**Hand-over note: side table for a country-house hotel group**

They want a cabriole-leg side table with one drawer, in the Queen Anne manner, to stand among dark red-brown polished period furniture. Volume is 200 a year.

**Where it stands**
- Between two armchairs, 480 mm apart, with a short end towards the room. The drawer has to open that way.
- The chair arms are 580 mm high. The top must sit below them, but no lower than 450 mm.
- Length 620 mm at most.
- Rooms are dry and heated in winter, damp in summer.

**What it holds**
- A serving tray with a 320 x 450 mm base stands flat on top. The top carries 200 N at its middle.
- The drawer takes a guest folder and a row of pens: at least 250 wide, 380 long and 30 mm high inside. Contents weigh up to 1.5 kg.

**How it is used**
- Shut, the drawer should pass for part of the frame, apart from its pull. No modern hardware in view when it is open.
- It opens at least 250 mm, droops no more than 5 mm at the front, and needs no more than 20 N with 1.5 kg inside.
- One finger works the pull, at up to 50 N.
- Guests yank drawers. It must stop safely against a 120 N jerk while someone holds the table, yet housekeeping must be able to take it right out without tools.
- The table must stand by itself with the loaded drawer fully open.
- Vacuum cleaners hit the feet: allow 40 N sideways, just above the floor.
- Staff lift it by the top, so 7 kg at most.

**Price**
They will pay about 480 euros. We need to make it for 300 or less, with any tooling paid off within the first year's tables.

**Design reasoning**

**What the tray, the folder and the chairs fix**

The tray needs a flat field over 320 x 450 mm. I give it 365 x 505 at the narrowest places. With a moulding round it and a serpentine outline, the top comes to 424 x 560 mm, which leaves 56 mm of the gap between the chairs. The height is 515 mm, midway between the two limits.

Below the top, the frame measures 368 x 494 mm over 29 mm square posts, so 310 mm remains between the front posts for the drawer. With 10 mm sides it is 285 mm wide inside, 430 long and 35 high.

The hard load is the knock on a foot. 40 N at 15 mm above the floor acts on a lever of nearly half a metre, and the front of the frame is open for the drawer.

**Two rails behind a front that looks like an apron**

The usual frame has a rail under the drawer, flush with its front. Here that would draw a straight line under a scalloped outline and give the drawer away. So the drawer front takes the aprons' scallops, and the lower rail moves behind it.

Leaving the lower rail out is tempting. But a single rail under the top would have to hold 40 N x 474 mm = 19 N m in two dovetails at each end. Their roots are about 12 x 7.5 mm, which gives up to 84 MPa if nothing else helps, about where mahogany breaks. With two rails 56 mm apart at their joints, the knock becomes a push and a pull: 40 x 474 / 56 = 340 N in the lower one. Each of its tenons has 2 x 38 x 11 = 836 mm² of glued cheek, so the glue sees 0.4 MPa.

Both rails are 60 x 10 mm. The upper one drops into dovetail sockets in posts and side aprons. The lower one is tenoned into the side aprons, carries the drawer, and stops it when shut.

**Legs and aprons**

The legs are solid mahogany with the grain running their length: 38 mm across the pad foot, 18.5 at the ankle, 39 at the knee. The knock bends the leg most about 150 mm up, where it is 21.5 mm thick: 40 x 135 / 976 mm³ = 5.5 MPa. That is low for mahogany, so the slender ankle can stay.

The aprons are 18 mm mahogany, set 2 mm behind the posts. Their tenons are 8 mm thick, 56 high and 19 long. In the rear posts two tenons meet, so their ends are mitred.

A steel bar of 200 x 40 x 8 mm, 0.5 kg, is let into the rear apron to hold the table down when someone leans on the open drawer. It lies 1 mm below the apron's inner face, because the drawer's turn button comes within 1.5 mm of that face. Polyurethane adhesive beds it, and 0.35 mm all round leaves the apron room to shrink.

**A top that swells**

A veneered board would stay still and cost less, but the moulding would cut through the veneer into the core. The top is therefore solid mahogany, three boards glued edge to edge, 21 mm thick. A 30 mm top would add 9 mm x 0.22 m² x 600 kg/m³ = 1.2 kg and take the table over 7 kg.

Across its width I expect it to move about 3 mm a year. One screw through the middle of the front rail keeps it centred. Six more pass through slots in the kickers, the strips above the drawer's sides. The slots run across the grain and give 1.5 mm each way.

**A drawer on waxed wood**

Steel slides would fit: 310 less 25 for the slides and 20 for the sides leaves 265 mm inside. But they show whenever the drawer is open, and they cost money. Waxed maple sides on waxed maple runners and a waxed lower rail do the job. Each runner is a ledge and a side guide in one, with 0.7 mm of play beside the box. The front has 1.2 mm at each end, so the box meets its guides before the front can rub on a post.

From about 200 mm out the loaded drawer wants to tip. Its back then bears up against the kickers, 1 mm above it. At full travel 190 mm of the drawer is still carried and its face is 273 mm in front of the lower rail's bearing edge, so it droops 273 / 190 x 1 = 1.4 mm.

The drag is highest there too. Drawer and contents weigh about 24 N. The lower rail pushes up with 31 N and the kickers down with 7 N, and at a friction of 0.2 to 0.3 that is 8 to 11 N.

**A stop that a finger releases**

A fixed stop would need a screwdriver at every cleaning. Instead a maple turn button hangs on the drawer's back, heavier below its screw than above, so that it rights itself. Its nose stands 7 mm above the back and meets a block under the top after 252.5 mm. A finger from under the table swings it aside, and the drawer comes out. The block lies in the kickers' plane, so the back's top edge dips 2 mm in the middle to pass under it.

**The pull**

A brass bail hangs between two turned posts over a pierced backplate. At 50 N each post holds half, 23.4 mm from the middle, so the 4.8 mm grip sees 25 x 23.4 / 10.9 mm³ = 54 MPa, about half of what would start to bend cast brass. M3 screws from inside draw the posts tight. A stained maple strip, 18 mm high and 6 thick, covers their heads. Spots of hide glue hold it, so that a warm knife can lift it off should a post work loose.

**Making 200 a year within the price**

At this volume most of the wood is routed from planed boards, with stock cutters and a few drilling jigs. That asks for scallops and inside corners no tighter than the cutter, relieved mortise corners, and round-backed dovetails. The legs are mortised while square, then carved from two sides with a ball cutter. Runner and kicker each fit both sides of the table.

Backplate and bail are investment cast, which needs two wax dies. A press tool for the plate would cost more and leave flat, sharp edges. Mahogany goes into the outside, the two rails and the stop block, and all of it but the block is stained dark red-brown to suit the furniture around the table. Runners, kickers, the button, the drawer's sides and back and the strip inside its front are maple, and the drawer's bottom is 4 mm plywood. The weight is sawn from flat steel bar and zinc plated.

Bought parts are twelve wood screws, two M3 x 16 screws, two large washers and two wave washers.

**Order of assembly**

1. Glue each side apron between its legs, then join the two sides with the rear apron and the lower rail. Bed the steel weight in the rear apron from inside.
2. Glue in the runners, drop in the front rail, and glue in the kickers against it.
3. Lay on the top, glue on the stop block, and screw both from below. The front rail's screw is driven through a hole in the lower rail.
4. Build the drawer with its pull, with the strip glued over the pull's screws, and slide it in, part open.
5. Screw on the turn button from under the table.

**Check against the brief**

- Gap, length and height: met, at 424, 560 and 515 mm.
- Tray: met, with a flat field of 365 x 505 mm.
- Drawer inside: met, 285 x 424 x 35 mm behind the strip, and 33 high at the dip in the back.
- Opening and droop: met, 252.5 mm and 1.4 mm.
- Drawer passes for the frame: met for someone standing beside it. From low down, 3.5 mm of the lower rail shows in the two arches, and so do the front rail's edge and the 1 mm gap under it. Whether that may show is still to be asked of the hotel group.
- No modern hardware in view: met. No slides show. Two small screw heads with washers would, inside the drawer front, so the maple strip covers them and takes 6 mm of the 430 mm inside.
- Force to open: 8 to 11 N waxed, to be tested. Once the wax has worn off, at a friction of 0.5, it is (31 + 7) x 0.5 = 19 N. With a stop block 30 mm shorter the drawer would open further, drag with about 25 N and miss. A folder 380 mm long, pushed to the front, lies 22 mm ahead of the middle. That adds 15 x 22 / 190 = 1.7 N to both forces and makes the drag 21 N: missed. The lower rail and the kickers need a thin facing that stays slippery without wax, and the drawer must be tested on it unwaxed, with the folder at the front.
- 200 N on the top: met by calculation. A 200 mm strip along the grain sees 200 x 454 / 4 / 14,700 mm³ = 1.5 MPa.
- Dry winters and damp summers: the top's slots allow 1.5 mm each way, where I expect about 1 mm. The drawer's fit is to be tested.
- One-finger pull of 50 N: met by calculation.
- Jerk of 120 N: missed by the bail, which would see 60 x 23.4 / 10.9 mm³ = 129 MPa, where cast brass starts to bend at about 110. It must be made thicker. The stop is to be tested on the button and its screw.
- Drawer out without tools: met.
- Knock on a foot: missed. The rails' joints have plenty in hand, but a struck front leg also twists the side apron's tenon, by up to 40 x 439 = 17.6 N m. Taken as a free bar, the tenon would see 17,600 / 980 mm³ = 18 MPa, about twice what mahogany stands in shear. The mortise, the shoulders and the front rail's tail in the post share the load, but a loaded table should be lifted, not dragged. The lower rail must be tenoned into the front posts too, so that both rails hold the leg itself; only 9 mm of its width meets each post, so that joint has to be worked out before the test.
- Standing with the loaded drawer open: met, but with little in hand. Leaning on the drawer front with about 57 N tips the table: (50 N x 250 mm + 4.5 N x 482 mm - 24 N x 28 mm) / 247 mm, where 4.5 N is the steel weight less the wood it replaces. So does a steady pull of about 31 N on the open drawer, if the feet grip. Without the steel, leaning with (50 x 250 - 24 x 28) / 247 = 48 N would do it, and with the drawer 30 mm further out about 40 N. One finger may pull with 50 N, so this hazard stays open: the buyer has to say what lean and pull the open drawer must bear, and the steel must be sized for it within the 7 kg.
- Mass: not certain yet, at 6.6 kg with the steel weight. Mahogany can vary by a tenth, which would bring the table just over 7 kg, so the first table's parts must be weighed before the steel is cut, and heavy boards changed for lighter ones.
- Cost: not costed. The routed boards, the maple and plywood inside, the wooden runners and the cast brass serve it. Before release, materials, labour and the tooling, spread over 200 tables, must be priced against the 300 euros.

**A table that can still tip or crack a joint**

The model that follows doesn't have the lower rail's joint with the front posts, the thicker bail or the drawer's slippery facing. These hold up its release, and so do the open question of tipping and the missing costing.

design.py (build123d, millimetres) builds the pieces and their assembly, and ends with product, the parts list, where each made piece names the folder of its shop programs. Its other words: bodies: what moves as one, the first standing still; joins: how the copies of a body hold; joints: a tree, each at 0 in the pose drawn; holds_by: the pair that keeps a setting, or hand, or load; stops: copies that meet at the end of a range; order: each copy with the way it comes from, and how far; show: about six seconds of the product at work; carries: the load of its use; yearly: how many are made in a year; spec: the ratings, loads, sizes and flows of such a product.

FILE: design.py
"""Mahogany side table: cabriole legs, serpentine top, one drawer with a brass bail pull."""
from functools import cache
from math import radians, sin, sqrt, tan, tau

from build123d import *


# Frame
FRAME_W, FRAME_L, LEG_H = 368, 494, 494  # over the posts
POST, EASE = 29, 1.5
BOARD, SETBACK = 18, 2  # aprons and drawer front
FIT, PLAY = 0.1, 0.5  # glued joints, a side; loose pieces
GUIDE_PLAY, FRONT_GAP, HEADROOM = 0.7, 1.2, 1  # beside the drawer's box, beside its front, and above both
SPAN_W, SPAN_L = FRAME_W - 2 * POST, FRAME_L - 2 * POST
FACE_X, FACE_Y = FRAME_W / 2 - SETBACK, FRAME_L / 2 - SETBACK
KNEE_Z, LEG_SECTIONS = 430, 60
LEG_ROWS = [  # height; inner and outer face, from the post's inner face; corner radius
    (0, 4.5, 32, 13.5), (6, 1, 36, 17), (13, -0.5, 37.5, 18.5), (22, -1, 33, 16.5), (30, -1, 27, 13.5),
    (38, -1, 22.5, 11.5), (50, -1, 19.5, 10), (80, -1, 17.5, 9), (150, 0, 21.5, 9.5), (240, 3.5, 30, 9.5),
    (310, 6.5, 36, 8.5), (340, 7.5, 38.5, 8), (355, 6.5, 39.5, 7), (370, 3.5, 40.5, 6), (385, 1.5, 40.5, 5),
    (410, 0.5, 37.5, 3), (420, 0.2, 34.5, 2), (KNEE_Z, 0, POST, EASE)]
SCALLOP_MID = [(0, 70.5), (15.5, 68), (31, 62), (43, 59.5)]  # from the middle, and down from the drawer's top edge
SCALLOP_ARCH = (70, 49.5)
SCALLOP_END = [(97, 59.5), (108, 62), (120, 64.5), (133, 66.5), (146, 65), (154, 61.5)]
EDGE_R = 1

# Joints
TENON_T, TENON_L, TENON_H, TENON_DROP, MITRE = 8, 19, 56, 12, 5.5  # aprons into posts
STUB_T, STUB_L, STUB_W, STUB_AT = 6, 11, 38, 36  # lower rail into aprons
RELIEF, RELIEF_IN, GLUE_ROOM = 4.8, 1.6, 1  # at a tenon's corners, and beyond its end
MORTISE_AT = POST - SETBACK - BOARD / 2
SOCKET_DEPTH, SOCKET_R, MOUTH, FLARE = 10, 4.75, 1.5, tan(radians(8))  # round-backed lap dovetails
TAIL_T, ROOT_R, DRAWER_TAIL, RAIL_TAIL = 9, 1.6, 10, 15
TAIL_DROPS, POST_TAIL_AT, APRON_TAIL_AT = (10, 25), POST / 2 - SETBACK, 45
GROOVE = 5  # depth for the tongues of runners and kickers

# Top
TOP_T, TOP_BOARDS = 21, 3  # boards, edge-glued into one panel that is then flattened and shaped
TOP_END = [(0, 279), (66, 274), (128, 269.5), (185, 280)]  # a quarter of the outline, in tangent arcs
TOP_SIDE = [(211.5, 0), (204, 130), (199.5, 195), (212, 255)]
MOULDING = [(0, 16, 10), (11, 18.5, 2), (15, TOP_T, 2)]  # each step: inset, height, edge radius
UNDER_R = 5

# Drawer
INSIDE_W, INSIDE_L, INSIDE_H = 285, 430, 35
OPEN = 116
FRONT_W, SIDE_T, SIDE_R = SPAN_W - 2 * FRONT_GAP, 10, 3
BACK_T, PLY, LIP, REBATE = 16, 4, 4, 4.5
BOX_W, SIDE_H = INSIDE_W + 2 * SIDE_T, INSIDE_H + PLY + LIP
SIDE_TAILS = [(INSIDE_L / 2, -drop) for drop in TAIL_DROPS]
BOTTOM_W, BOTTOM_L = INSIDE_W + 2 * REBATE - 2 * PLAY, REBATE - PLAY + INSIDE_L + BACK_T
PLY_GROOVE = PLY + PLAY
PLY_GROOVE_Y = -INSIDE_H - PLY + PLY_GROOVE / 2
BUTTON_T, BUTTON_DROP = 6, 13  # opening stop, behind the drawer's back
NOSE_R, NOSE_AT, BOB_R, BOB_AT = 6, 14, 12, 11  # the button's ends, above and below its screw
LEAD_IN = 3  # on the lower rail, the guides and the drawer's back

# Rails, kickers, runners and stop block
RAIL_W, RAIL_T, NOTCH_R = 60, 10, 1.25
KICKER_W, KICKER_L, KICKER_TONGUE = 46, 2 * (FACE_Y - RAIL_W), 5
INNER_X, INNER_Y = FACE_X - BOARD, FACE_Y - BOARD
LEDGE_W, LEDGE_T, LEDGE_L = 12, 7, 2 * (INNER_Y - RAIL_W)
GUIDE_W, GUIDE_L = INNER_X - BOX_W / 2 - GUIDE_PLAY, SPAN_L - 6
DRAWER_DROP = RAIL_T + HEADROOM
RUNNER_DROP = DRAWER_DROP + SIDE_H
RAIL_TAILS = [(SPAN_W / 2, -POST_TAIL_AT), (INNER_X, -APRON_TAIL_AT)]
STUB_Y, STUB_DROP = INNER_Y - STUB_AT, RUNNER_DROP + RAIL_T - STUB_T / 2
STOP_W, STOP_L = 30, 152  # keeps two fifths of the drawer on its runners
STOP_Y = RAIL_W + STOP_L / 2 - FACE_Y
DIP, DIP_W, DIP_R = 2, STOP_W + 6, 8  # in the top edge of the drawer's back, to pass under the stop block
STROKE = BOARD + INSIDE_L + BACK_T + PLAY - RAIL_W - STOP_L
WEIGHT_L, WEIGHT_H, WEIGHT_T, WEIGHT_DROP = 200, 40, 8, 30  # steel bar in the rear apron, against tipping

# Screws: diameter, length, clearance hole, pilot hole
TOP_SCREW, BUTTON_SCREW, BOTTOM_SCREW = (3.5, 25, 4, 2.5), (3, 16, 3.2, 2.1), (2.5, 16, 2.8, 1.8)
TOP_SCREW_X, TOP_SCREW_YS, SLOT = 131, (-155, 0, 155), 3  # the slots let the top swell and shrink
RAIL_SCREW_AT, DRIVER_HOLE = 40, 12  # the screw is driven through the lower rail
TOP_PILOTS = [*((way * TOP_SCREW_X, y) for way in (1, -1) for y in TOP_SCREW_YS), (0, RAIL_SCREW_AT - FACE_Y), (0, STOP_Y)]
BOTTOM_SCREW_XS = (-100, 0, 100)

# Pull
PULL_PITCH, PULL_DROP = 53, 28.5
PLATE_T = 1.8
PLATE_EDGE_R, PLATE_TIP_R, PLATE_NOOK_R = 1, 1.1, 0.5  # over the face's edges; the outline's outer and inner corners
BALL_D, BALL_Z, NECK_D, COLLAR_D, COLLAR_T = 7, 5, 5, 7.5, 1
SHANK_HOLE, SHANK_L, SHANK_CHAMFER, PULL_SCREW_L, PULL_SCREW_HOLE = 6, 10, 0.4, 16, 3.4
WASHER_D, WASHER_T, WAVE_D, WAVE_T = 9, 0.8, 7, 0.5  # ISO 7093 M3 and DIN 137 M3
STRIP_H, STRIP_T, STRIP_NOTCH_W, STRIP_NOTCH = 18, 6, 10, 4.2  # hides the pull's screws inside the drawer front
SHANK_D = SHANK_HOLE - 2 * FIT
THREAD_D, TAP_DEPTH, TAP_DRILL, TAP_DRILL_DEPTH = 3, 8, 2.5, 10  # M3
PIN_D, PIN_HOLE, PIN_IN = 2.8, 3.2, 4.5
BAIL_R, BAIL_D, ELBOW_D, GRIP_D, BEAD_D, GRIP_ANGLE = 19.5, 4, 4.4, 4.8, 5.4, 26
BAIL_BACK = 7.5  # degrees from plumb until it meets the backplate
PLATE_EDGE = [  # the right half as a chain of three-point arcs: fan, arch, leaf scroll, ring, finial
    (0, 23.5), (1.5, 23), (2, 22), (4, 22.5), (5.5, 21), (7.5, 20.5), (8.5, 19), (11, 18), (13, 15.5), (10, 14.5), (7, 12),
    (6.5, 9), (9, 5.5), (15, 9.5), (21, 9.5), (22, 11), (23.5, 11.5), (26.5, 15.5), (22, 14.5), (21, 13), (19.5, 13.5),
    (19.5, 19), (24.5, 22.5), (27, 23.5), (29, 21.5), (30, 20), (31.5, 19), (33.5, 16.5), (33.5, 14.5), (35, 11.5), (34.5, 8.5),
    (36.5, -2), (26, -8.5), (23.5, -10.5), (21.5, -8.5), (19, -6.5), (17, -7.5), (13.5, -13), (8.5, -16.5), (5.5, -19), (2, -20.5),
    (2, -22.5), (3, -24), (2, -26), (0, -26.5)]
PLATE_PIERCINGS = [
    [(0, 13.5), (1.5, 13.5), (3, 14.5), (3.5, 8), (7.5, 2.5), (6, 0), (4.5, -1.5), (2.5, 1), (0, 3)],
    [(0, -0.5), (1.5, -2.5), (2.5, -4.5), (1.5, -6.5), (0, -8)],
    [(0, -11.5), (2.5, -10), (4, -8), (5, -13), (0, -17)],
    [(11, 1.5), (14, -5), (8.5, -12), (8, -8), (6.5, -4), (8.5, -1), (11, 1.5)],
    [(12.5, 4.5), (16, 6.5), (19.5, 6), (19.5, 1.5), (20.5, -3), (19, -4), (17, -3.5), (15.5, 1), (12.5, 4.5)],
    [(27.5, 7), (33.5, 1), (29, -5.5), (28, -5), (28.5, -4), (31, 0), (27.5, 4.5), (27, 6), (27.5, 7)]]

ON, UNDER = (Align.CENTER, Align.CENTER, Align.MIN), (Align.CENTER, Align.CENTER, Align.MAX)
HANGING = (Align.CENTER, Align.MAX)


def pilot_depth(screw, through):
    return screw[1] - through + 1


def mortise(thickness, height, length):
    """Below the face z = 0, with its corners relieved for a square tenon of these sizes."""
    size = thickness + 2 * FIT, height + 2 * FIT
    with BuildPart() as cut:
        with BuildSketch():
            Rectangle(*size)
            with GridLocations(*(side - 2 * RELIEF_IN for side in size), 2, 2):
                Circle(RELIEF / 2)
        extrude(amount=-length - GLUE_ROOM)
    return cut.part


def tenons(span, height, length):
    """A tenon beyond each of two shoulders, relieved at its root."""
    with BuildSketch() as outline:
        Rectangle(span + 2 * length, height)
        Rectangle(span - RELIEF, height, mode=Mode.SUBTRACT)
        with GridLocations(span + RELIEF, height, 2, 2):
            Circle(RELIEF / 2, mode=Mode.SUBTRACT)
    return outline.sketch


def dovetail_section(width, depth, inset=0):
    """Across a socket at that depth, less an inset all round."""
    inset += (SOCKET_DEPTH - depth) * FLARE
    with BuildSketch(Plane.XY.offset(-depth)) as outline:
        RectangleRounded(width - 2 * inset, 2 * (TAIL_T - inset), SOCKET_R - inset)
    return outline.sketch


@cache
def socket(width):
    """Below the face z = 0, open at y = 0. Its chamfered mouth clears the tail's root."""
    with BuildPart() as cut:
        mouth = Pos(0, 0, MOUTH) * dovetail_section(width, MOUTH, -MOUTH)
        loft([mouth, dovetail_section(width, MOUTH), dovetail_section(width, SOCKET_DEPTH)], ruled=True)
    return cut.part


@cache
def tail(width):
    """It fills the socket but for the glue line, and seats on its rounded back."""
    with BuildPart() as part:
        loft([dovetail_section(width, depth, FIT) for depth in (0, SOCKET_DEPTH - 2 * FIT)], ruled=True)
        Box(2 * width, 3 * TAIL_T, ROOT_R, align=ON)
        fillet(part.faces().filter_by(Plane.XY).sort_by(Axis.Z)[1].inner_wires().edges(), ROOT_R)
        split(bisect_by=Plane.XY, keep=Keep.BOTTOM)
        split(bisect_by=Plane.XZ)
    return part.part


def at_shoulders(places):
    """Where tails stand on both ends of a board whose outer face lies on z = 0."""
    return [Plane((way * x, y, 0), x_dir=(0, way, 0), z_dir=(-way, 0, 0)).location for x, y in places for way in (1, -1)]


def scalloped(length, drop=0):
    """The outline of an apron or of the drawer front, its top edge on y = 0."""
    stretch = length / 2 / SCALLOP_END[-1][0]
    mid, (arch,), end = ([(x * stretch, -drop - y) for x, y in run] for run in (SCALLOP_MID, [SCALLOP_ARCH], SCALLOP_END))
    with BuildSketch() as outline:
        with BuildLine():
            ThreePointArc(mid[-1], arch, end[0])
            Spline(end)
            Polyline(end[-1], (length / 2, 0), (0, 0))
            mirror(about=Plane.YZ)
            Spline([(-x, y) for x, y in mid[:0:-1]] + mid)
        make_face()
    return outline.sketch


LEG_CURVE = Edge.make_spline([row[1:] for row in LEG_ROWS], parameters=[row[0] for row in LEG_ROWS]).geom_adaptor()


def leg_section(z):
    """Inner face, outer face and corner radius at height z, on a fair curve through the rows."""
    return tuple(Vector(LEG_CURVE.Value(min(max(z, 0), KNEE_Z))))


@cache
def cabriole():
    """Pad foot, ankle, knee and square post; the knee faces +x and +y."""
    with BuildPart() as leg:
        for t in (i / LEG_SECTIONS for i in range(LEG_SECTIONS + 1)):
            z = KNEE_Z * (t - sin(tau * t) / 10)  # closer together at foot and knee
            inner, outer, radius = leg_section(z)
            with BuildSketch(Plane.XY.offset(z)), Locations((inner, inner)):
                RectangleRounded(outer - inner, outer - inner, radius, align=(Align.MIN, Align.MIN))
        loft()
        extrude(leg.faces().sort_by(Axis.Z)[-1], amount=LEG_H - KNEE_Z)
    return leg.part


def make_leg(joint_x, joint_y):
    """Each inner face of the post takes an apron's "mortise" or the rail's "socket"."""
    with BuildPart() as leg:
        add(cabriole())
        for joint, (x, y), turn in ((joint_x, (0, 1), -90), (joint_y, (1, 0), 0)):
            at, drop, cut = POST / 2, 0, socket(RAIL_TAIL)
            if joint == "mortise":
                at, drop, cut = MORTISE_AT, TENON_DROP + TENON_H / 2, mortise(TENON_T, TENON_H, TENON_L)
            add(Pos(x * at, y * at, LEG_H - drop) * Rot(0, 0, turn) * Rot(90, 0, 0) * cut, mode=Mode.SUBTRACT)
    return leg.part


def make_rear_leg():
    return make_leg("mortise", "mortise")


def make_front_left_leg():
    return make_leg("socket", "mortise")


def make_front_right_leg():
    return make_leg("mortise", "socket")


def make_apron(length, front=0):
    """The show face lies on z = 0. The tenons are mitred where they meet inside the rear posts."""
    cheek = (BOARD - TENON_T) / 2
    with BuildPart() as apron:
        extrude(scalloped(length, DRAWER_DROP), BOARD, dir=(0, 0, 1))
        fillet(apron.edges().group_by(Axis.Z)[0].filter_by(GeomType.LINE, reverse=True), EDGE_R)
        with BuildSketch(Plane.XY.offset(cheek)), Locations((0, -TENON_DROP - TENON_H / 2)):
            add(tenons(length, TENON_H, TENON_L))
        extrude(amount=TENON_T)
        ends = apron.edges().filter_by(Axis.Y).group_by(Axis.X)
        chamfer([end.sort_by(Axis.Z)[-1] for end, way in ((ends[0], -1), (ends[-1], 1)) if way != front], MITRE)
    return apron.part


def make_side_apron(front):  # scalloped like the drawer front
    """It takes kicker and runner, and both rails at its front end, which lies toward front * x."""
    with BuildPart() as apron:
        add(make_apron(SPAN_L, front))
        with BuildSketch(Plane.XY.offset(BOARD)):
            with Locations((0, KICKER_TONGUE / 2 - RAIL_T)):
                RectangleRounded(KICKER_L + RELIEF, KICKER_TONGUE + 2 * FIT, RELIEF / 2)
            with Locations((0, LEDGE_T / 2 - RUNNER_DROP)):
                Rectangle(SPAN_L, LEDGE_T + 2 * FIT)
        extrude(amount=-GROOVE, mode=Mode.SUBTRACT)
        add(Pos(front * (FACE_Y - APRON_TAIL_AT), 0, BOARD) * socket(RAIL_TAIL), mode=Mode.SUBTRACT)
        add(Pos(front * STUB_Y, -STUB_DROP, BOARD) * Rot(0, 0, 90) * mortise(STUB_T, STUB_W, STUB_L), mode=Mode.SUBTRACT)
    return apron.part


def make_left_side_apron():
    return make_side_apron(-1)


def make_right_side_apron():
    return make_side_apron(1)


def make_rear_apron():
    """A pocket inside takes the steel weight, with room for the apron to shrink."""
    with BuildPart() as apron:
        add(make_apron(SPAN_W))
        add(Pos(0, -WEIGHT_DROP, BOARD) * mortise(WEIGHT_L + PLAY, WEIGHT_H + PLAY, WEIGHT_T), mode=Mode.SUBTRACT)
    return apron.part


def make_weight():
    """Sawn from flat bar. It is bedded on z = 0."""
    with BuildPart() as weight:
        Box(WEIGHT_L, WEIGHT_H, WEIGHT_T, align=ON)
    return weight.part


def notched(front):
    """A rail between the aprons, notched round the posts. Its front edge, on y = 0, lies that far from the table's middle."""
    lap = front - SPAN_L / 2
    with BuildSketch() as outline:
        Rectangle(SPAN_W, lap, align=HANGING)
        with Locations((0, -lap)):
            Rectangle(2 * INNER_X, RAIL_W - lap, align=HANGING)
        fillet(outline.vertices().group_by(Axis.Y)[1].sort_by(Axis.X)[1:3], NOTCH_R)
    return outline.sketch


def make_front_rail():
    """Dovetailed into posts and aprons. The upper face lies on z = 0."""
    with BuildPart() as rail:
        extrude(notched(FACE_Y), RAIL_T, dir=(0, 0, 1))
        with Locations(at_shoulders(RAIL_TAILS)):
            add(tail(RAIL_TAIL))
        with Locations((0, -RAIL_SCREW_AT, RAIL_T)):
            CounterSinkHole(TOP_SCREW[2] / 2, TOP_SCREW[0], counter_sink_angle=90)
    return rail.part


def make_lower_rail():  # behind the drawer front
    """It braces the front legs, carries the drawer and stops it when shut. The underside lies on z = 0."""
    with BuildPart() as rail:
        extrude(notched(INNER_Y), RAIL_T, dir=(0, 0, 1))
        chamfer(rail.edges().group_by(Axis.Y)[-1].sort_by(Axis.Z)[-1], LEAD_IN)
        with BuildSketch(), Locations((0, -STUB_AT)):
            add(tenons(2 * INNER_X, STUB_W, STUB_L))
        extrude(amount=STUB_T)
        with Locations((0, BOARD - RAIL_SCREW_AT, RAIL_T)):
            Hole(DRIVER_HOLE / 2)
    return rail.part


def make_stop_block():
    """It is glued and screwed under the top at z = 0, with its grain along the top's."""
    with BuildPart() as block:
        Box(STOP_W, STOP_L, RAIL_T, align=UNDER)
        with Locations(Pos(0, 0, -RAIL_T) * Rot(180, 0, 0)):
            CounterSinkHole(TOP_SCREW[2] / 2, TOP_SCREW[0], counter_sink_angle=90)
    return block.part


def make_kicker():
    """It bears on the apron at x = 0 and on the top at z = 0, and butts on the front rail."""
    head, hole = 2 * TOP_SCREW[0], TOP_SCREW[2]
    with BuildPart() as kicker:
        with BuildSketch(Plane.XZ):
            Rectangle(KICKER_W, RAIL_T, align=(Align.MAX, Align.MAX))
            with Locations((0, -RAIL_T)):
                Rectangle(GROOVE - PLAY, KICKER_TONGUE, align=(Align.MIN, Align.MIN))
        extrude(amount=KICKER_L / 2, both=True)
        with BuildSketch(), Locations([(TOP_SCREW_X - INNER_X, y) for y in TOP_SCREW_YS]):
            SlotCenterToCenter(SLOT, hole)
        extrude(amount=-RAIL_T, mode=Mode.SUBTRACT)
        underside = kicker.faces().sort_by(Axis.Z)[0]
        chamfer([edge for slot in underside.inner_wires() for edge in slot.edges()], (head - hole) / 2)
    return kicker.part


def make_runner():
    """Ledge, side guide and tongue in one. It bears on the apron at x = 0; the drawer runs on z = 0.
    The ledge butts on the lower rail, and the guide runs on over it."""
    with BuildPart() as runner:
        with Locations((-GUIDE_W, 0)):
            Box(GUIDE_W + GROOVE - PLAY, GUIDE_L, LEDGE_T, align=(Align.MIN, Align.CENTER, Align.MIN))
        chamfer(runner.edges().filter_by(Axis.Z).group_by(Axis.X)[0], LEAD_IN)
        Box(GUIDE_W + LEDGE_W, LEDGE_L, LEDGE_T, align=(Align.MAX, Align.CENTER, Align.MAX))
    return runner.part


@cache
def top_outline():
    with BuildSketch() as outline:
        with BuildLine():
            for points, way in ((TOP_END, (1, 0)), (TOP_SIDE, (0, 1))):
                for start, end in zip(points, points[1:]):
                    way = TangentArc(start, end, tangent=way) % 1
            Line(TOP_END[-1], TOP_SIDE[-1])
            mirror(about=Plane.YZ)
            mirror(about=Plane.XZ)
        make_face()
    return outline.sketch


def make_top():
    """Joined boards with the grain lengthwise; the moulding runs round them unbroken."""
    with BuildPart() as panel:
        for inset, height, radius in MOULDING:
            with BuildSketch():
                add(top_outline())
                if inset:
                    offset(amount=-inset)
            extrude(amount=height)
            fillet(panel.edges().group_by(Axis.Z)[-1], radius)
        fillet(panel.edges().group_by(Axis.Z)[0], UNDER_R)
        with Locations([Pos(x, y) * Rot(180, 0, 0) for x, y in TOP_PILOTS]):
            Hole(TOP_SCREW[3] / 2, pilot_depth(TOP_SCREW, RAIL_T))
    return panel.part


def side_sockets(z):
    """Where the drawer sides' tails enter the face at z."""
    return [Pos(way * BOX_W / 2, -drop, z) * Rot(0, 0, -90 * way) for way in (1, -1) for drop in TAIL_DROPS]


def make_drawer_front():
    """The show face lies on z = 0, the top edge on y = 0."""
    with BuildPart() as front:
        extrude(scalloped(FRONT_W), BOARD, dir=(0, 0, 1))
        fillet(front.edges().group_by(Axis.Z)[0], EDGE_R)
        with Locations(side_sockets(BOARD)):
            add(socket(DRAWER_TAIL), mode=Mode.SUBTRACT)
        with BuildSketch(Plane.XY.offset(BOARD)), Locations((0, PLY_GROOVE_Y)):
            SlotCenterToCenter(INSIDE_W + 2 * REBATE, PLY_GROOVE)
        extrude(amount=-REBATE, mode=Mode.SUBTRACT)
        with Locations(Pos(0, -PULL_DROP) * Rot(180, 0, 0)), GridLocations(PULL_PITCH, 0, 2, 1):
            CounterBoreHole(PULL_SCREW_HOLE / 2, SHANK_HOLE / 2, SHANK_L)
    return front.part

def make_drawer_side():
    """The outer face lies on z = 0, the top edge on y = 0; both ends are alike."""
    with BuildPart() as side:
        with BuildSketch():
            Rectangle(INSIDE_L, SIDE_H, align=HANGING)
        extrude(amount=SIDE_T)
        fillet(side.edges().filter_by(Axis.X).group_by(Axis.Y)[-1], SIDE_R)
        with Locations((0, PLY_GROOVE_Y, SIDE_T)):
            Box(INSIDE_L, PLY_GROOVE, REBATE, align=UNDER, mode=Mode.SUBTRACT)
        with Locations(at_shoulders(SIDE_TAILS)):
            add(tail(DRAWER_TAIL))
    return side.part


def make_drawer_back():
    """The outer face lies on z = 0. The top edge, on y = 0, bears on the kickers and dips clear of the stop block."""
    with BuildPart() as back:
        Box(BOX_W, INSIDE_H, BACK_T, align=(Align.CENTER, Align.MAX, Align.MIN))
        chamfer(back.edges().filter_by(Axis.Y).group_by(Axis.Z)[0], LEAD_IN)
        with BuildSketch(), Locations((0, DIP_R - DIP)):
            SlotCenterToCenter(DIP_W, 2 * DIP_R)
        extrude(amount=BACK_T, mode=Mode.SUBTRACT)
        with Locations(side_sockets(BACK_T)):
            add(socket(DRAWER_TAIL), mode=Mode.SUBTRACT)
        with Locations(Pos(0, -BUTTON_DROP) * Rot(180, 0, 0)):
            Hole(BUTTON_SCREW[3] / 2, pilot_depth(BUTTON_SCREW, BUTTON_T))
        with Locations([Pos(x, -INSIDE_H, BACK_T / 2) * Rot(90, 0, 0) for x in BOTTOM_SCREW_XS]):
            Hole(BOTTOM_SCREW[3] / 2, pilot_depth(BOTTOM_SCREW, PLY))
    return back.part

def make_drawer_bottom():
    """The rear edge lies on y = 0, the underside on z = 0."""
    with BuildPart() as bottom:
        Box(BOTTOM_W, BOTTOM_L, PLY, align=(Align.CENTER, Align.MAX, Align.MIN))
        with Locations([Pos(x, -BACK_T / 2) * Rot(180, 0, 0) for x in BOTTOM_SCREW_XS]):
            CounterSinkHole(BOTTOM_SCREW[2] / 2, BOTTOM_SCREW[0], counter_sink_angle=90)
    return bottom.part


def make_cover_strip():
    """It is glued to the drawer front's inner face at z = 0, and notched over the pull's screws. The drawer's top edge is y = 0."""
    with BuildPart() as strip:
        with Locations((0, PLAY - INSIDE_H)):
            Box(INSIDE_W - 2 * PLAY, STRIP_H, STRIP_T, align=(Align.CENTER, Align.MIN, Align.MIN))
        fillet(strip.edges().filter_by(Axis.X).group_by(Axis.Y)[-1].sort_by(Axis.Z)[-1], EDGE_R)
        with BuildSketch(), Locations([(x, -PULL_DROP - WASHER_D / 2) for x in (-PULL_PITCH / 2, PULL_PITCH / 2)]):
            SlotCenterToCenter(WASHER_D, STRIP_NOTCH_W, rotation=90)
        extrude(amount=STRIP_NOTCH, mode=Mode.SUBTRACT)
    return strip.part


def make_turn_button():
    """It hangs free on its screw, and the heavy bob keeps its nose up. A finger from under the table swings it aside."""
    lean = (BOB_R - NOSE_R) / (NOSE_AT + BOB_AT)
    normal = Vector(sqrt(1 - lean ** 2), lean)
    nose, bob = Vector(0, NOSE_AT) + normal * NOSE_R, Vector(0, -BOB_AT) + normal * BOB_R
    with BuildPart() as button:
        with BuildSketch():
            with BuildLine():
                RadiusArc((0, NOSE_AT + NOSE_R), nose, NOSE_R)
                Line(nose, bob)
                RadiusArc(bob, (0, -BOB_AT - BOB_R), BOB_R)
                mirror(about=Plane.YZ)
            make_face()
        extrude(amount=BUTTON_T, dir=(0, 0, 1))
        with Locations((0, 0, BUTTON_T)):
            CounterSinkHole(BUTTON_SCREW[2] / 2, BUTTON_SCREW[0], counter_sink_angle=90)
    return button.part


def arc_chain(points):
    """The face within a chain of three-point arcs; a chain that is open is closed along x = 0."""
    with BuildSketch() as shape:
        with BuildLine():
            for i in range(0, len(points) - 1, 2):
                ThreePointArc(*points[i:i + 3])
            if points[0] != points[-1]:
                Line(points[-1], points[0])
        make_face()
    return shape.sketch


def make_backplate():
    """Cast, with every strand and leaf rounded over."""
    with BuildPart() as plate:
        with BuildSketch():
            add(arc_chain(PLATE_EDGE))
            for piercing in PLATE_PIERCINGS:
                add(arc_chain(piercing), mode=Mode.SUBTRACT)
            mirror(about=Plane.YZ)
            for amount in (PLATE_NOOK_R, -PLATE_NOOK_R - PLATE_TIP_R, PLATE_TIP_R):
                offset(amount=amount)
        extrude(amount=PLATE_T, dir=(0, 0, 1))
        fillet(plate.faces().sort_by(Axis.Z)[-1].edges(), PLATE_EDGE_R)
        with GridLocations(PULL_PITCH, 0, 2, 1):
            Hole(SHANK_HOLE / 2)
    return plate.part


def make_pull_post():
    """The collar bears on z = 0; the cross hole opens toward -x."""
    with BuildPart() as post:
        Cylinder(SHANK_D / 2, SHANK_L, align=UNDER)
        chamfer(post.edges().sort_by(Axis.Z)[0], SHANK_CHAMFER)
        Cylinder(COLLAR_D / 2, COLLAR_T, align=ON)
        Cylinder(NECK_D / 2, BALL_Z, align=ON)
        with Locations((0, 0, BALL_Z)):
            Sphere(BALL_D / 2)
        with Locations(Pos(-BALL_D / 2, 0, BALL_Z) * Rot(0, -90, 0)):
            Hole(PIN_HOLE / 2, PIN_IN + PLAY)
        with Locations(Pos(0, 0, -SHANK_L) * Rot(180, 0, 0)):
            Hole(THREAD_D / 2, TAP_DEPTH)
            Hole(TAP_DRILL / 2, TAP_DRILL_DEPTH)
    return post.part


def make_bail():
    """Its pins lie on the x axis and it hangs toward -y, with its back toward +z."""
    with BuildPart() as bail:
        for d, angle in ((BAIL_D, 90), (GRIP_D, GRIP_ANGLE)):
            with BuildSketch(Plane.YZ.rotated((0, 0, -angle))), Locations((-BAIL_R, 0)):
                Circle(d / 2)
            revolve(axis=Axis.Z, revolution_arc=2 * angle)
        for d, angle in ((ELBOW_D, 90), (BEAD_D, GRIP_ANGLE)):
            with PolarLocations(BAIL_R, 2, -90 - angle, 2 * angle, endpoint=True):
                Sphere(d / 2)
        with Locations([Pos(way * BAIL_R, 0) * Rot(0, 90 * way, 0) for way in (1, -1)]):
            Cylinder(PIN_D / 2, (PULL_PITCH - BALL_D) / 2 + PIN_IN - BAIL_R, align=ON)
    return bail.part


def make_wood_screw(d, length):
    with BuildPart() as screw:
        with BuildSketch(Plane.XZ):
            Polygon((0, 0), (0, -length), (d / 2, 1.2 * d - length), (d / 2, -d / 2), (d, 0), align=None)
        revolve(axis=Axis.Z)
    return screw.part


def make_pull_screw():  # ISO 7045 M3
    with BuildPart() as screw:
        Cylinder(5.6 / 2, 2.4, align=ON)
        fillet(screw.edges().sort_by(Axis.Z)[-1], 1.3)
        Cylinder(THREAD_D / 2, PULL_SCREW_L, align=UNDER)
    return screw.part


def make_washer(d, thickness):
    with BuildPart() as washer:
        Cylinder(d / 2, thickness, align=ON)
        Hole(3.2 / 2)
    return washer.part


def upright(turn, out, z):
    """Stands a board on edge, its outer face out from the middle: turn 0 faces the rear, -90 right, 90 left, 180 the front."""
    return Rot(0, 0, turn) * Pos(0, out, z) * Rot(90, 0, 0)


DRAWER_Z = LEG_H - DRAWER_DROP
FRONT_Y = -FACE_Y - OPEN
BACK_Y = FRONT_Y + BOARD + INSIDE_L  # the inner face of the drawer's back
BAIL_AT = (0, FRONT_Y - PLATE_T - BALL_Z, DRAWER_Z - PULL_DROP)
BUTTON_AT = (0, BACK_Y + BACK_T + PLAY, DRAWER_Z - BUTTON_DROP)

if __name__ == "__main__":
    rear_leg, runner, kicker, drawer_side = make_rear_leg(), make_runner(), make_kicker(), make_drawer_side()
    top_screw, bottom_screw = make_wood_screw(*TOP_SCREW[:2]), make_wood_screw(*BOTTOM_SCREW[:2])
    post, pull_screw = make_pull_post(), make_pull_screw()
    washer, wave_washer = make_washer(WASHER_D, WASHER_T), make_washer(WAVE_D, WAVE_T)
    both = [Rot(0, 0, 0), Rot(0, 0, 180)]
    up, outward, rearward = Rot(180, 0, 0), Rot(90, 0, 0), Rot(0, 0, 180) * Rot(90, 0, 0)
    front = upright(180, -FRONT_Y, DRAWER_Z)
    pull = Pos(0, FRONT_Y, DRAWER_Z - PULL_DROP) * outward
    pull_inside = [front * Pos(x, -PULL_DROP, BOARD) for x in (-PULL_PITCH / 2, PULL_PITCH / 2)]
    bottom = Pos(0, BACK_Y + BACK_T, DRAWER_Z - INSIDE_H - PLY)
    assembly = Compound(children=[
        Pos(SPAN_W / 2, SPAN_L / 2) * rear_leg,  # Rear leg-1
        Pos(-SPAN_W / 2, SPAN_L / 2) * Rot(0, 0, 90) * rear_leg,  # Rear leg-2
        Pos(-SPAN_W / 2, -SPAN_L / 2) * Rot(0, 0, 180) * make_front_left_leg(),  # Front left leg-1
        Pos(SPAN_W / 2, -SPAN_L / 2) * Rot(0, 0, -90) * make_front_right_leg(),  # Front right leg-1
        upright(0, FACE_Y, LEG_H) * make_rear_apron(),  # Rear apron-1
        upright(0, FACE_Y, LEG_H) * Pos(0, -WEIGHT_DROP, BOARD - WEIGHT_T - GLUE_ROOM) * make_weight(),  # Weight-1
        upright(90, FACE_X, LEG_H) * make_left_side_apron(),  # Left side apron-1
        upright(-90, FACE_X, LEG_H) * make_right_side_apron(),  # Right side apron-1
        Pos(0, -FACE_Y, LEG_H) * up * make_front_rail(),  # Front rail-1
        Pos(0, -INNER_Y, LEG_H - RUNNER_DROP - RAIL_T) * Rot(0, 0, 180) * make_lower_rail(),  # Lower rail-1
        *[side * Pos(INNER_X, 0, LEG_H - RUNNER_DROP) * runner for side in both],  # Runner
        *[side * Pos(INNER_X, 0, LEG_H) * kicker for side in both],  # Kicker
        Pos(0, 0, LEG_H) * make_top(),  # Top-1
        *[Pos(x, y, LEG_H - RAIL_T) * up * top_screw for x, y in TOP_PILOTS],  # Top screw
        Pos(0, STOP_Y, LEG_H) * make_stop_block(),  # Stop block-1
        front * make_drawer_front(),  # Drawer front-1
        front * Pos(0, 0, BOARD) * make_cover_strip(),  # Cover strip-1
        *[Pos(0, BACK_Y - INSIDE_L / 2) * side * upright(-90, BOX_W / 2, DRAWER_Z) * drawer_side for side in both],  # Drawer side
        upright(0, BACK_Y + BACK_T, DRAWER_Z) * make_drawer_back(),  # Drawer back-1
        bottom * make_drawer_bottom(),  # Drawer bottom-1
        *[bottom * Pos(x, -BACK_T / 2) * up * bottom_screw for x in BOTTOM_SCREW_XS],  # Bottom screw
        Pos(BUTTON_AT) * rearward * make_turn_button(),  # Turn button-1
        Pos(BUTTON_AT) * rearward * Pos(0, 0, BUTTON_T) * make_wood_screw(*BUTTON_SCREW[:2]),  # Button screw-1
        pull * make_backplate(),  # Backplate-1
        *[pull * side * Pos(PULL_PITCH / 2, 0, PLATE_T) * post for side in both],  # Pull post
        Pos(BAIL_AT) * rearward * make_bail(),  # Bail-1
        *[place * washer for place in pull_inside],  # Washer
        *[place * Pos(0, 0, WASHER_T) * wave_washer for place in pull_inside],  # Wave washer
        *[place * Pos(0, 0, WASHER_T + WAVE_T) * pull_screw for place in pull_inside],  # Pull screw
    ])


def made(name, material, finish):
    return {name: {"folder": name.lower().replace(" ", "_"), "material": material, "finish": finish}}


def copies(name, count):
    return [f"{name}-{i + 1}" for i in range(count)]


def put(what, way, travel=40):
    return {"put": what if isinstance(what, list) else [what], "from": way, "travel": travel}


def into_grooves(name):
    return [{"put": [copy], "path": [[x, 0, 0], [0, 0, 80]]} for copy, x in zip(copies(name, 2), (-40, 40))]


POLISH, STAIN = "#35120d stained mahogany", "#7a2c18 stained maple"
BRASS = "#94794a antique brass"  # darkened before it is lacquered
RIGHT, LEFT, REAR, FORE, ABOVE, BELOW = [1, 0, 0], [-1, 0, 0], [0, 1, 0], [0, -1, 0], [0, 0, 1], [0, 0, -1]
FROM_UNDER = [[0, 30, 0], [0, 0, -100]]  # the frame is open below, behind the lower rail and the drawn-out drawer
product = {
    "name": "Cabriole-leg side table with drawer",
    "yearly": 200,
    "pieces": {
        **made("Rear leg", "mahogany", POLISH),
        **made("Front left leg", "mahogany", POLISH),
        **made("Front right leg", "mahogany", POLISH),
        **made("Rear apron", "mahogany", POLISH),
        **made("Weight", "mild steel S235", "zinc steel"),
        **made("Left side apron", "mahogany", POLISH),
        **made("Right side apron", "mahogany", POLISH),
        **made("Front rail", "mahogany", POLISH),
        **made("Lower rail", "mahogany", POLISH),
        **made("Stop block", "mahogany", "mahogany"),
        **made("Runner", "maple", "maple"),
        **made("Kicker", "maple", "maple"),
        **made("Top", "mahogany", POLISH),
        **made("Drawer front", "mahogany", POLISH),
        **made("Drawer side", "maple", STAIN),
        **made("Drawer back", "maple", STAIN),
        **made("Drawer bottom", "plywood", "#24100c stained plywood"),
        **made("Cover strip", "maple", STAIN),
        **made("Turn button", "maple", "maple"),
        **made("Backplate", "brass CC754S", BRASS),
        **made("Bail", "brass CC754S", BRASS),
        **made("Pull post", "brass C360", BRASS),
        "Top screw": {"bought": "WOOD {}x{}".format(*TOP_SCREW)},
        "Bottom screw": {"bought": "WOOD {}x{}".format(*BOTTOM_SCREW)},
        "Button screw": {"bought": "WOOD {}x{}".format(*BUTTON_SCREW)},
        "Pull screw": {"bought": f"ISO7045 M3x{PULL_SCREW_L}"},
        "Washer": {"bought": "large washer ISO 7093 M3", "material": "mild steel S235", "finish": "zinc steel", "grams": 0.35},
        "Wave washer": {"bought": "DIN137 M3"}},
    "bodies": {
        "frame": ["Rear leg-1"],
        "drawer": ["Drawer front-1", *copies("Drawer side", 2), "Drawer back-1", "Drawer bottom-1", *copies("Bottom screw", 3),
                   "Button screw-1", "Backplate-1", *copies("Pull post", 2), *copies("Washer", 2), *copies("Wave washer", 2),
                   *copies("Pull screw", 2), "Cover strip-1"],
        "bail": ["Bail-1"],
        "button": ["Turn button-1"]},
    "joins": [[a, b, "glue"] for a, others in {
        "Rear apron-1": [*copies("Rear leg", 2), "Weight-1"],
        "Right side apron-1": ["Rear leg-1", "Front right leg-1", "Runner-1", "Kicker-1"],
        "Left side apron-1": ["Rear leg-2", "Front left leg-1", "Runner-2", "Kicker-2"],
        "Front rail-1": ["Front left leg-1", "Front right leg-1", "Left side apron-1", "Right side apron-1"],
        "Lower rail-1": ["Left side apron-1", "Right side apron-1", *copies("Runner", 2)],
        "Top-1": ["Stop block-1"],
        "Drawer front-1": [*copies("Drawer side", 2), "Cover strip-1"],
        "Drawer back-1": copies("Drawer side", 2)}.items() for b in others],
    "joints": [
        {"name": "drawer", "type": "slide", "on": "frame", "moves": "drawer", "at": [0, FRONT_Y, DRAWER_Z - SIDE_H], "axis": FORE,
         "range": [-OPEN, STROKE - OPEN]},  # with the button turned a quarter it passes its stop and comes right out
        {"name": "bail", "type": "hinge", "on": "drawer", "moves": "bail", "at": BAIL_AT, "axis": LEFT,
         "range": [-BAIL_BACK, 180 + BAIL_BACK], "holds_by": "hand"},
        {"name": "button", "type": "hinge", "on": "drawer", "moves": "button", "at": BUTTON_AT, "axis": FORE, "holds_by": "hand"}],
    "stops": [
        {"joint": "drawer", "at": -OPEN, "between": ["Drawer front-1", "Lower rail-1"]},
        {"joint": "drawer", "at": STROKE - OPEN, "between": ["Turn button-1", "Stop block-1"]},
        {"joint": "bail", "at": -BAIL_BACK, "between": ["Bail-1", "Backplate-1"]},
        {"joint": "bail", "at": 180 + BAIL_BACK, "between": ["Bail-1", "Backplate-1"]}],
    "order": [
        {"put": ["Left side apron-1"]}, put("Rear leg-2", REAR), put("Front left leg-1", FORE),
        put(["Rear apron-1", "Lower rail-1"], RIGHT),
        {"group": "right side", "steps": [{"put": ["Right side apron-1"]}, put("Rear leg-1", REAR), put("Front right leg-1", FORE)]},
        put("@right side", RIGHT), put("Weight-1", FORE),
        *into_grooves("Runner"), put("Front rail-1", ABOVE), *into_grooves("Kicker"),
        put("Top-1", ABOVE), {"put": ["Stop block-1"], "path": FROM_UNDER}, put(copies("Top screw", 8), BELOW, 100),
        {"group": "drawer box", "steps": [
            {"put": ["Drawer front-1"]}, put("Backplate-1", FORE),
            {"group": "pull", "steps": [{"put": ["Bail-1"]}, put("Pull post-1", RIGHT, 15), put("Pull post-2", LEFT, 15)]},
            put("@pull", FORE), put(copies("Washer", 2), REAR), put(copies("Wave washer", 2), REAR),
            put(copies("Pull screw", 2), REAR), put("Cover strip-1", REAR),
            put("Drawer side-1", RIGHT), put("Drawer back-1", LEFT), put("Drawer side-2", LEFT),
            put("Drawer bottom-1", REAR, BOTTOM_L + 10), put(copies("Bottom screw", 3), BELOW)]},
        put("@drawer box", FORE, INSIDE_L),
        *({"put": [name], "path": FROM_UNDER} for name in ("Turn button-1", "Button screw-1"))],
    "show": [
        {"move": {"bail": 75}, "seconds": 0.7},
        {"move": {"drawer": STROKE - OPEN}, "seconds": 1.5},
        {"move": {"drawer": -OPEN}, "seconds": 2},
        {"move": {"drawer": 0}, "seconds": 1.2},
        {"move": {"bail": 0}, "seconds": 0.6}],
    "carries": [{"on": ["Top-1"], "newtons": 250}, {"on": ["Drawer bottom-1"], "newtons": 20}],
    "spec": {"size": [2 * TOP_SIDE[-1][0], None, LEG_H + TOP_T], "grams": 6600,
             "work": [{"drive": "drawer", "by": "finger", "out": "drawer", "travel": 250}],
             "loads": [{"on": "Bail-1", "newtons": 65, "way": FORE},
                       {"joint": "drawer", "newtons": 150},  # a jerk against either stop
                       {"on": "Front right leg-1", "newtons": 50, "way": LEFT, "at": [FACE_X, -FACE_Y, 15]}]},  # a knock on a foot
}
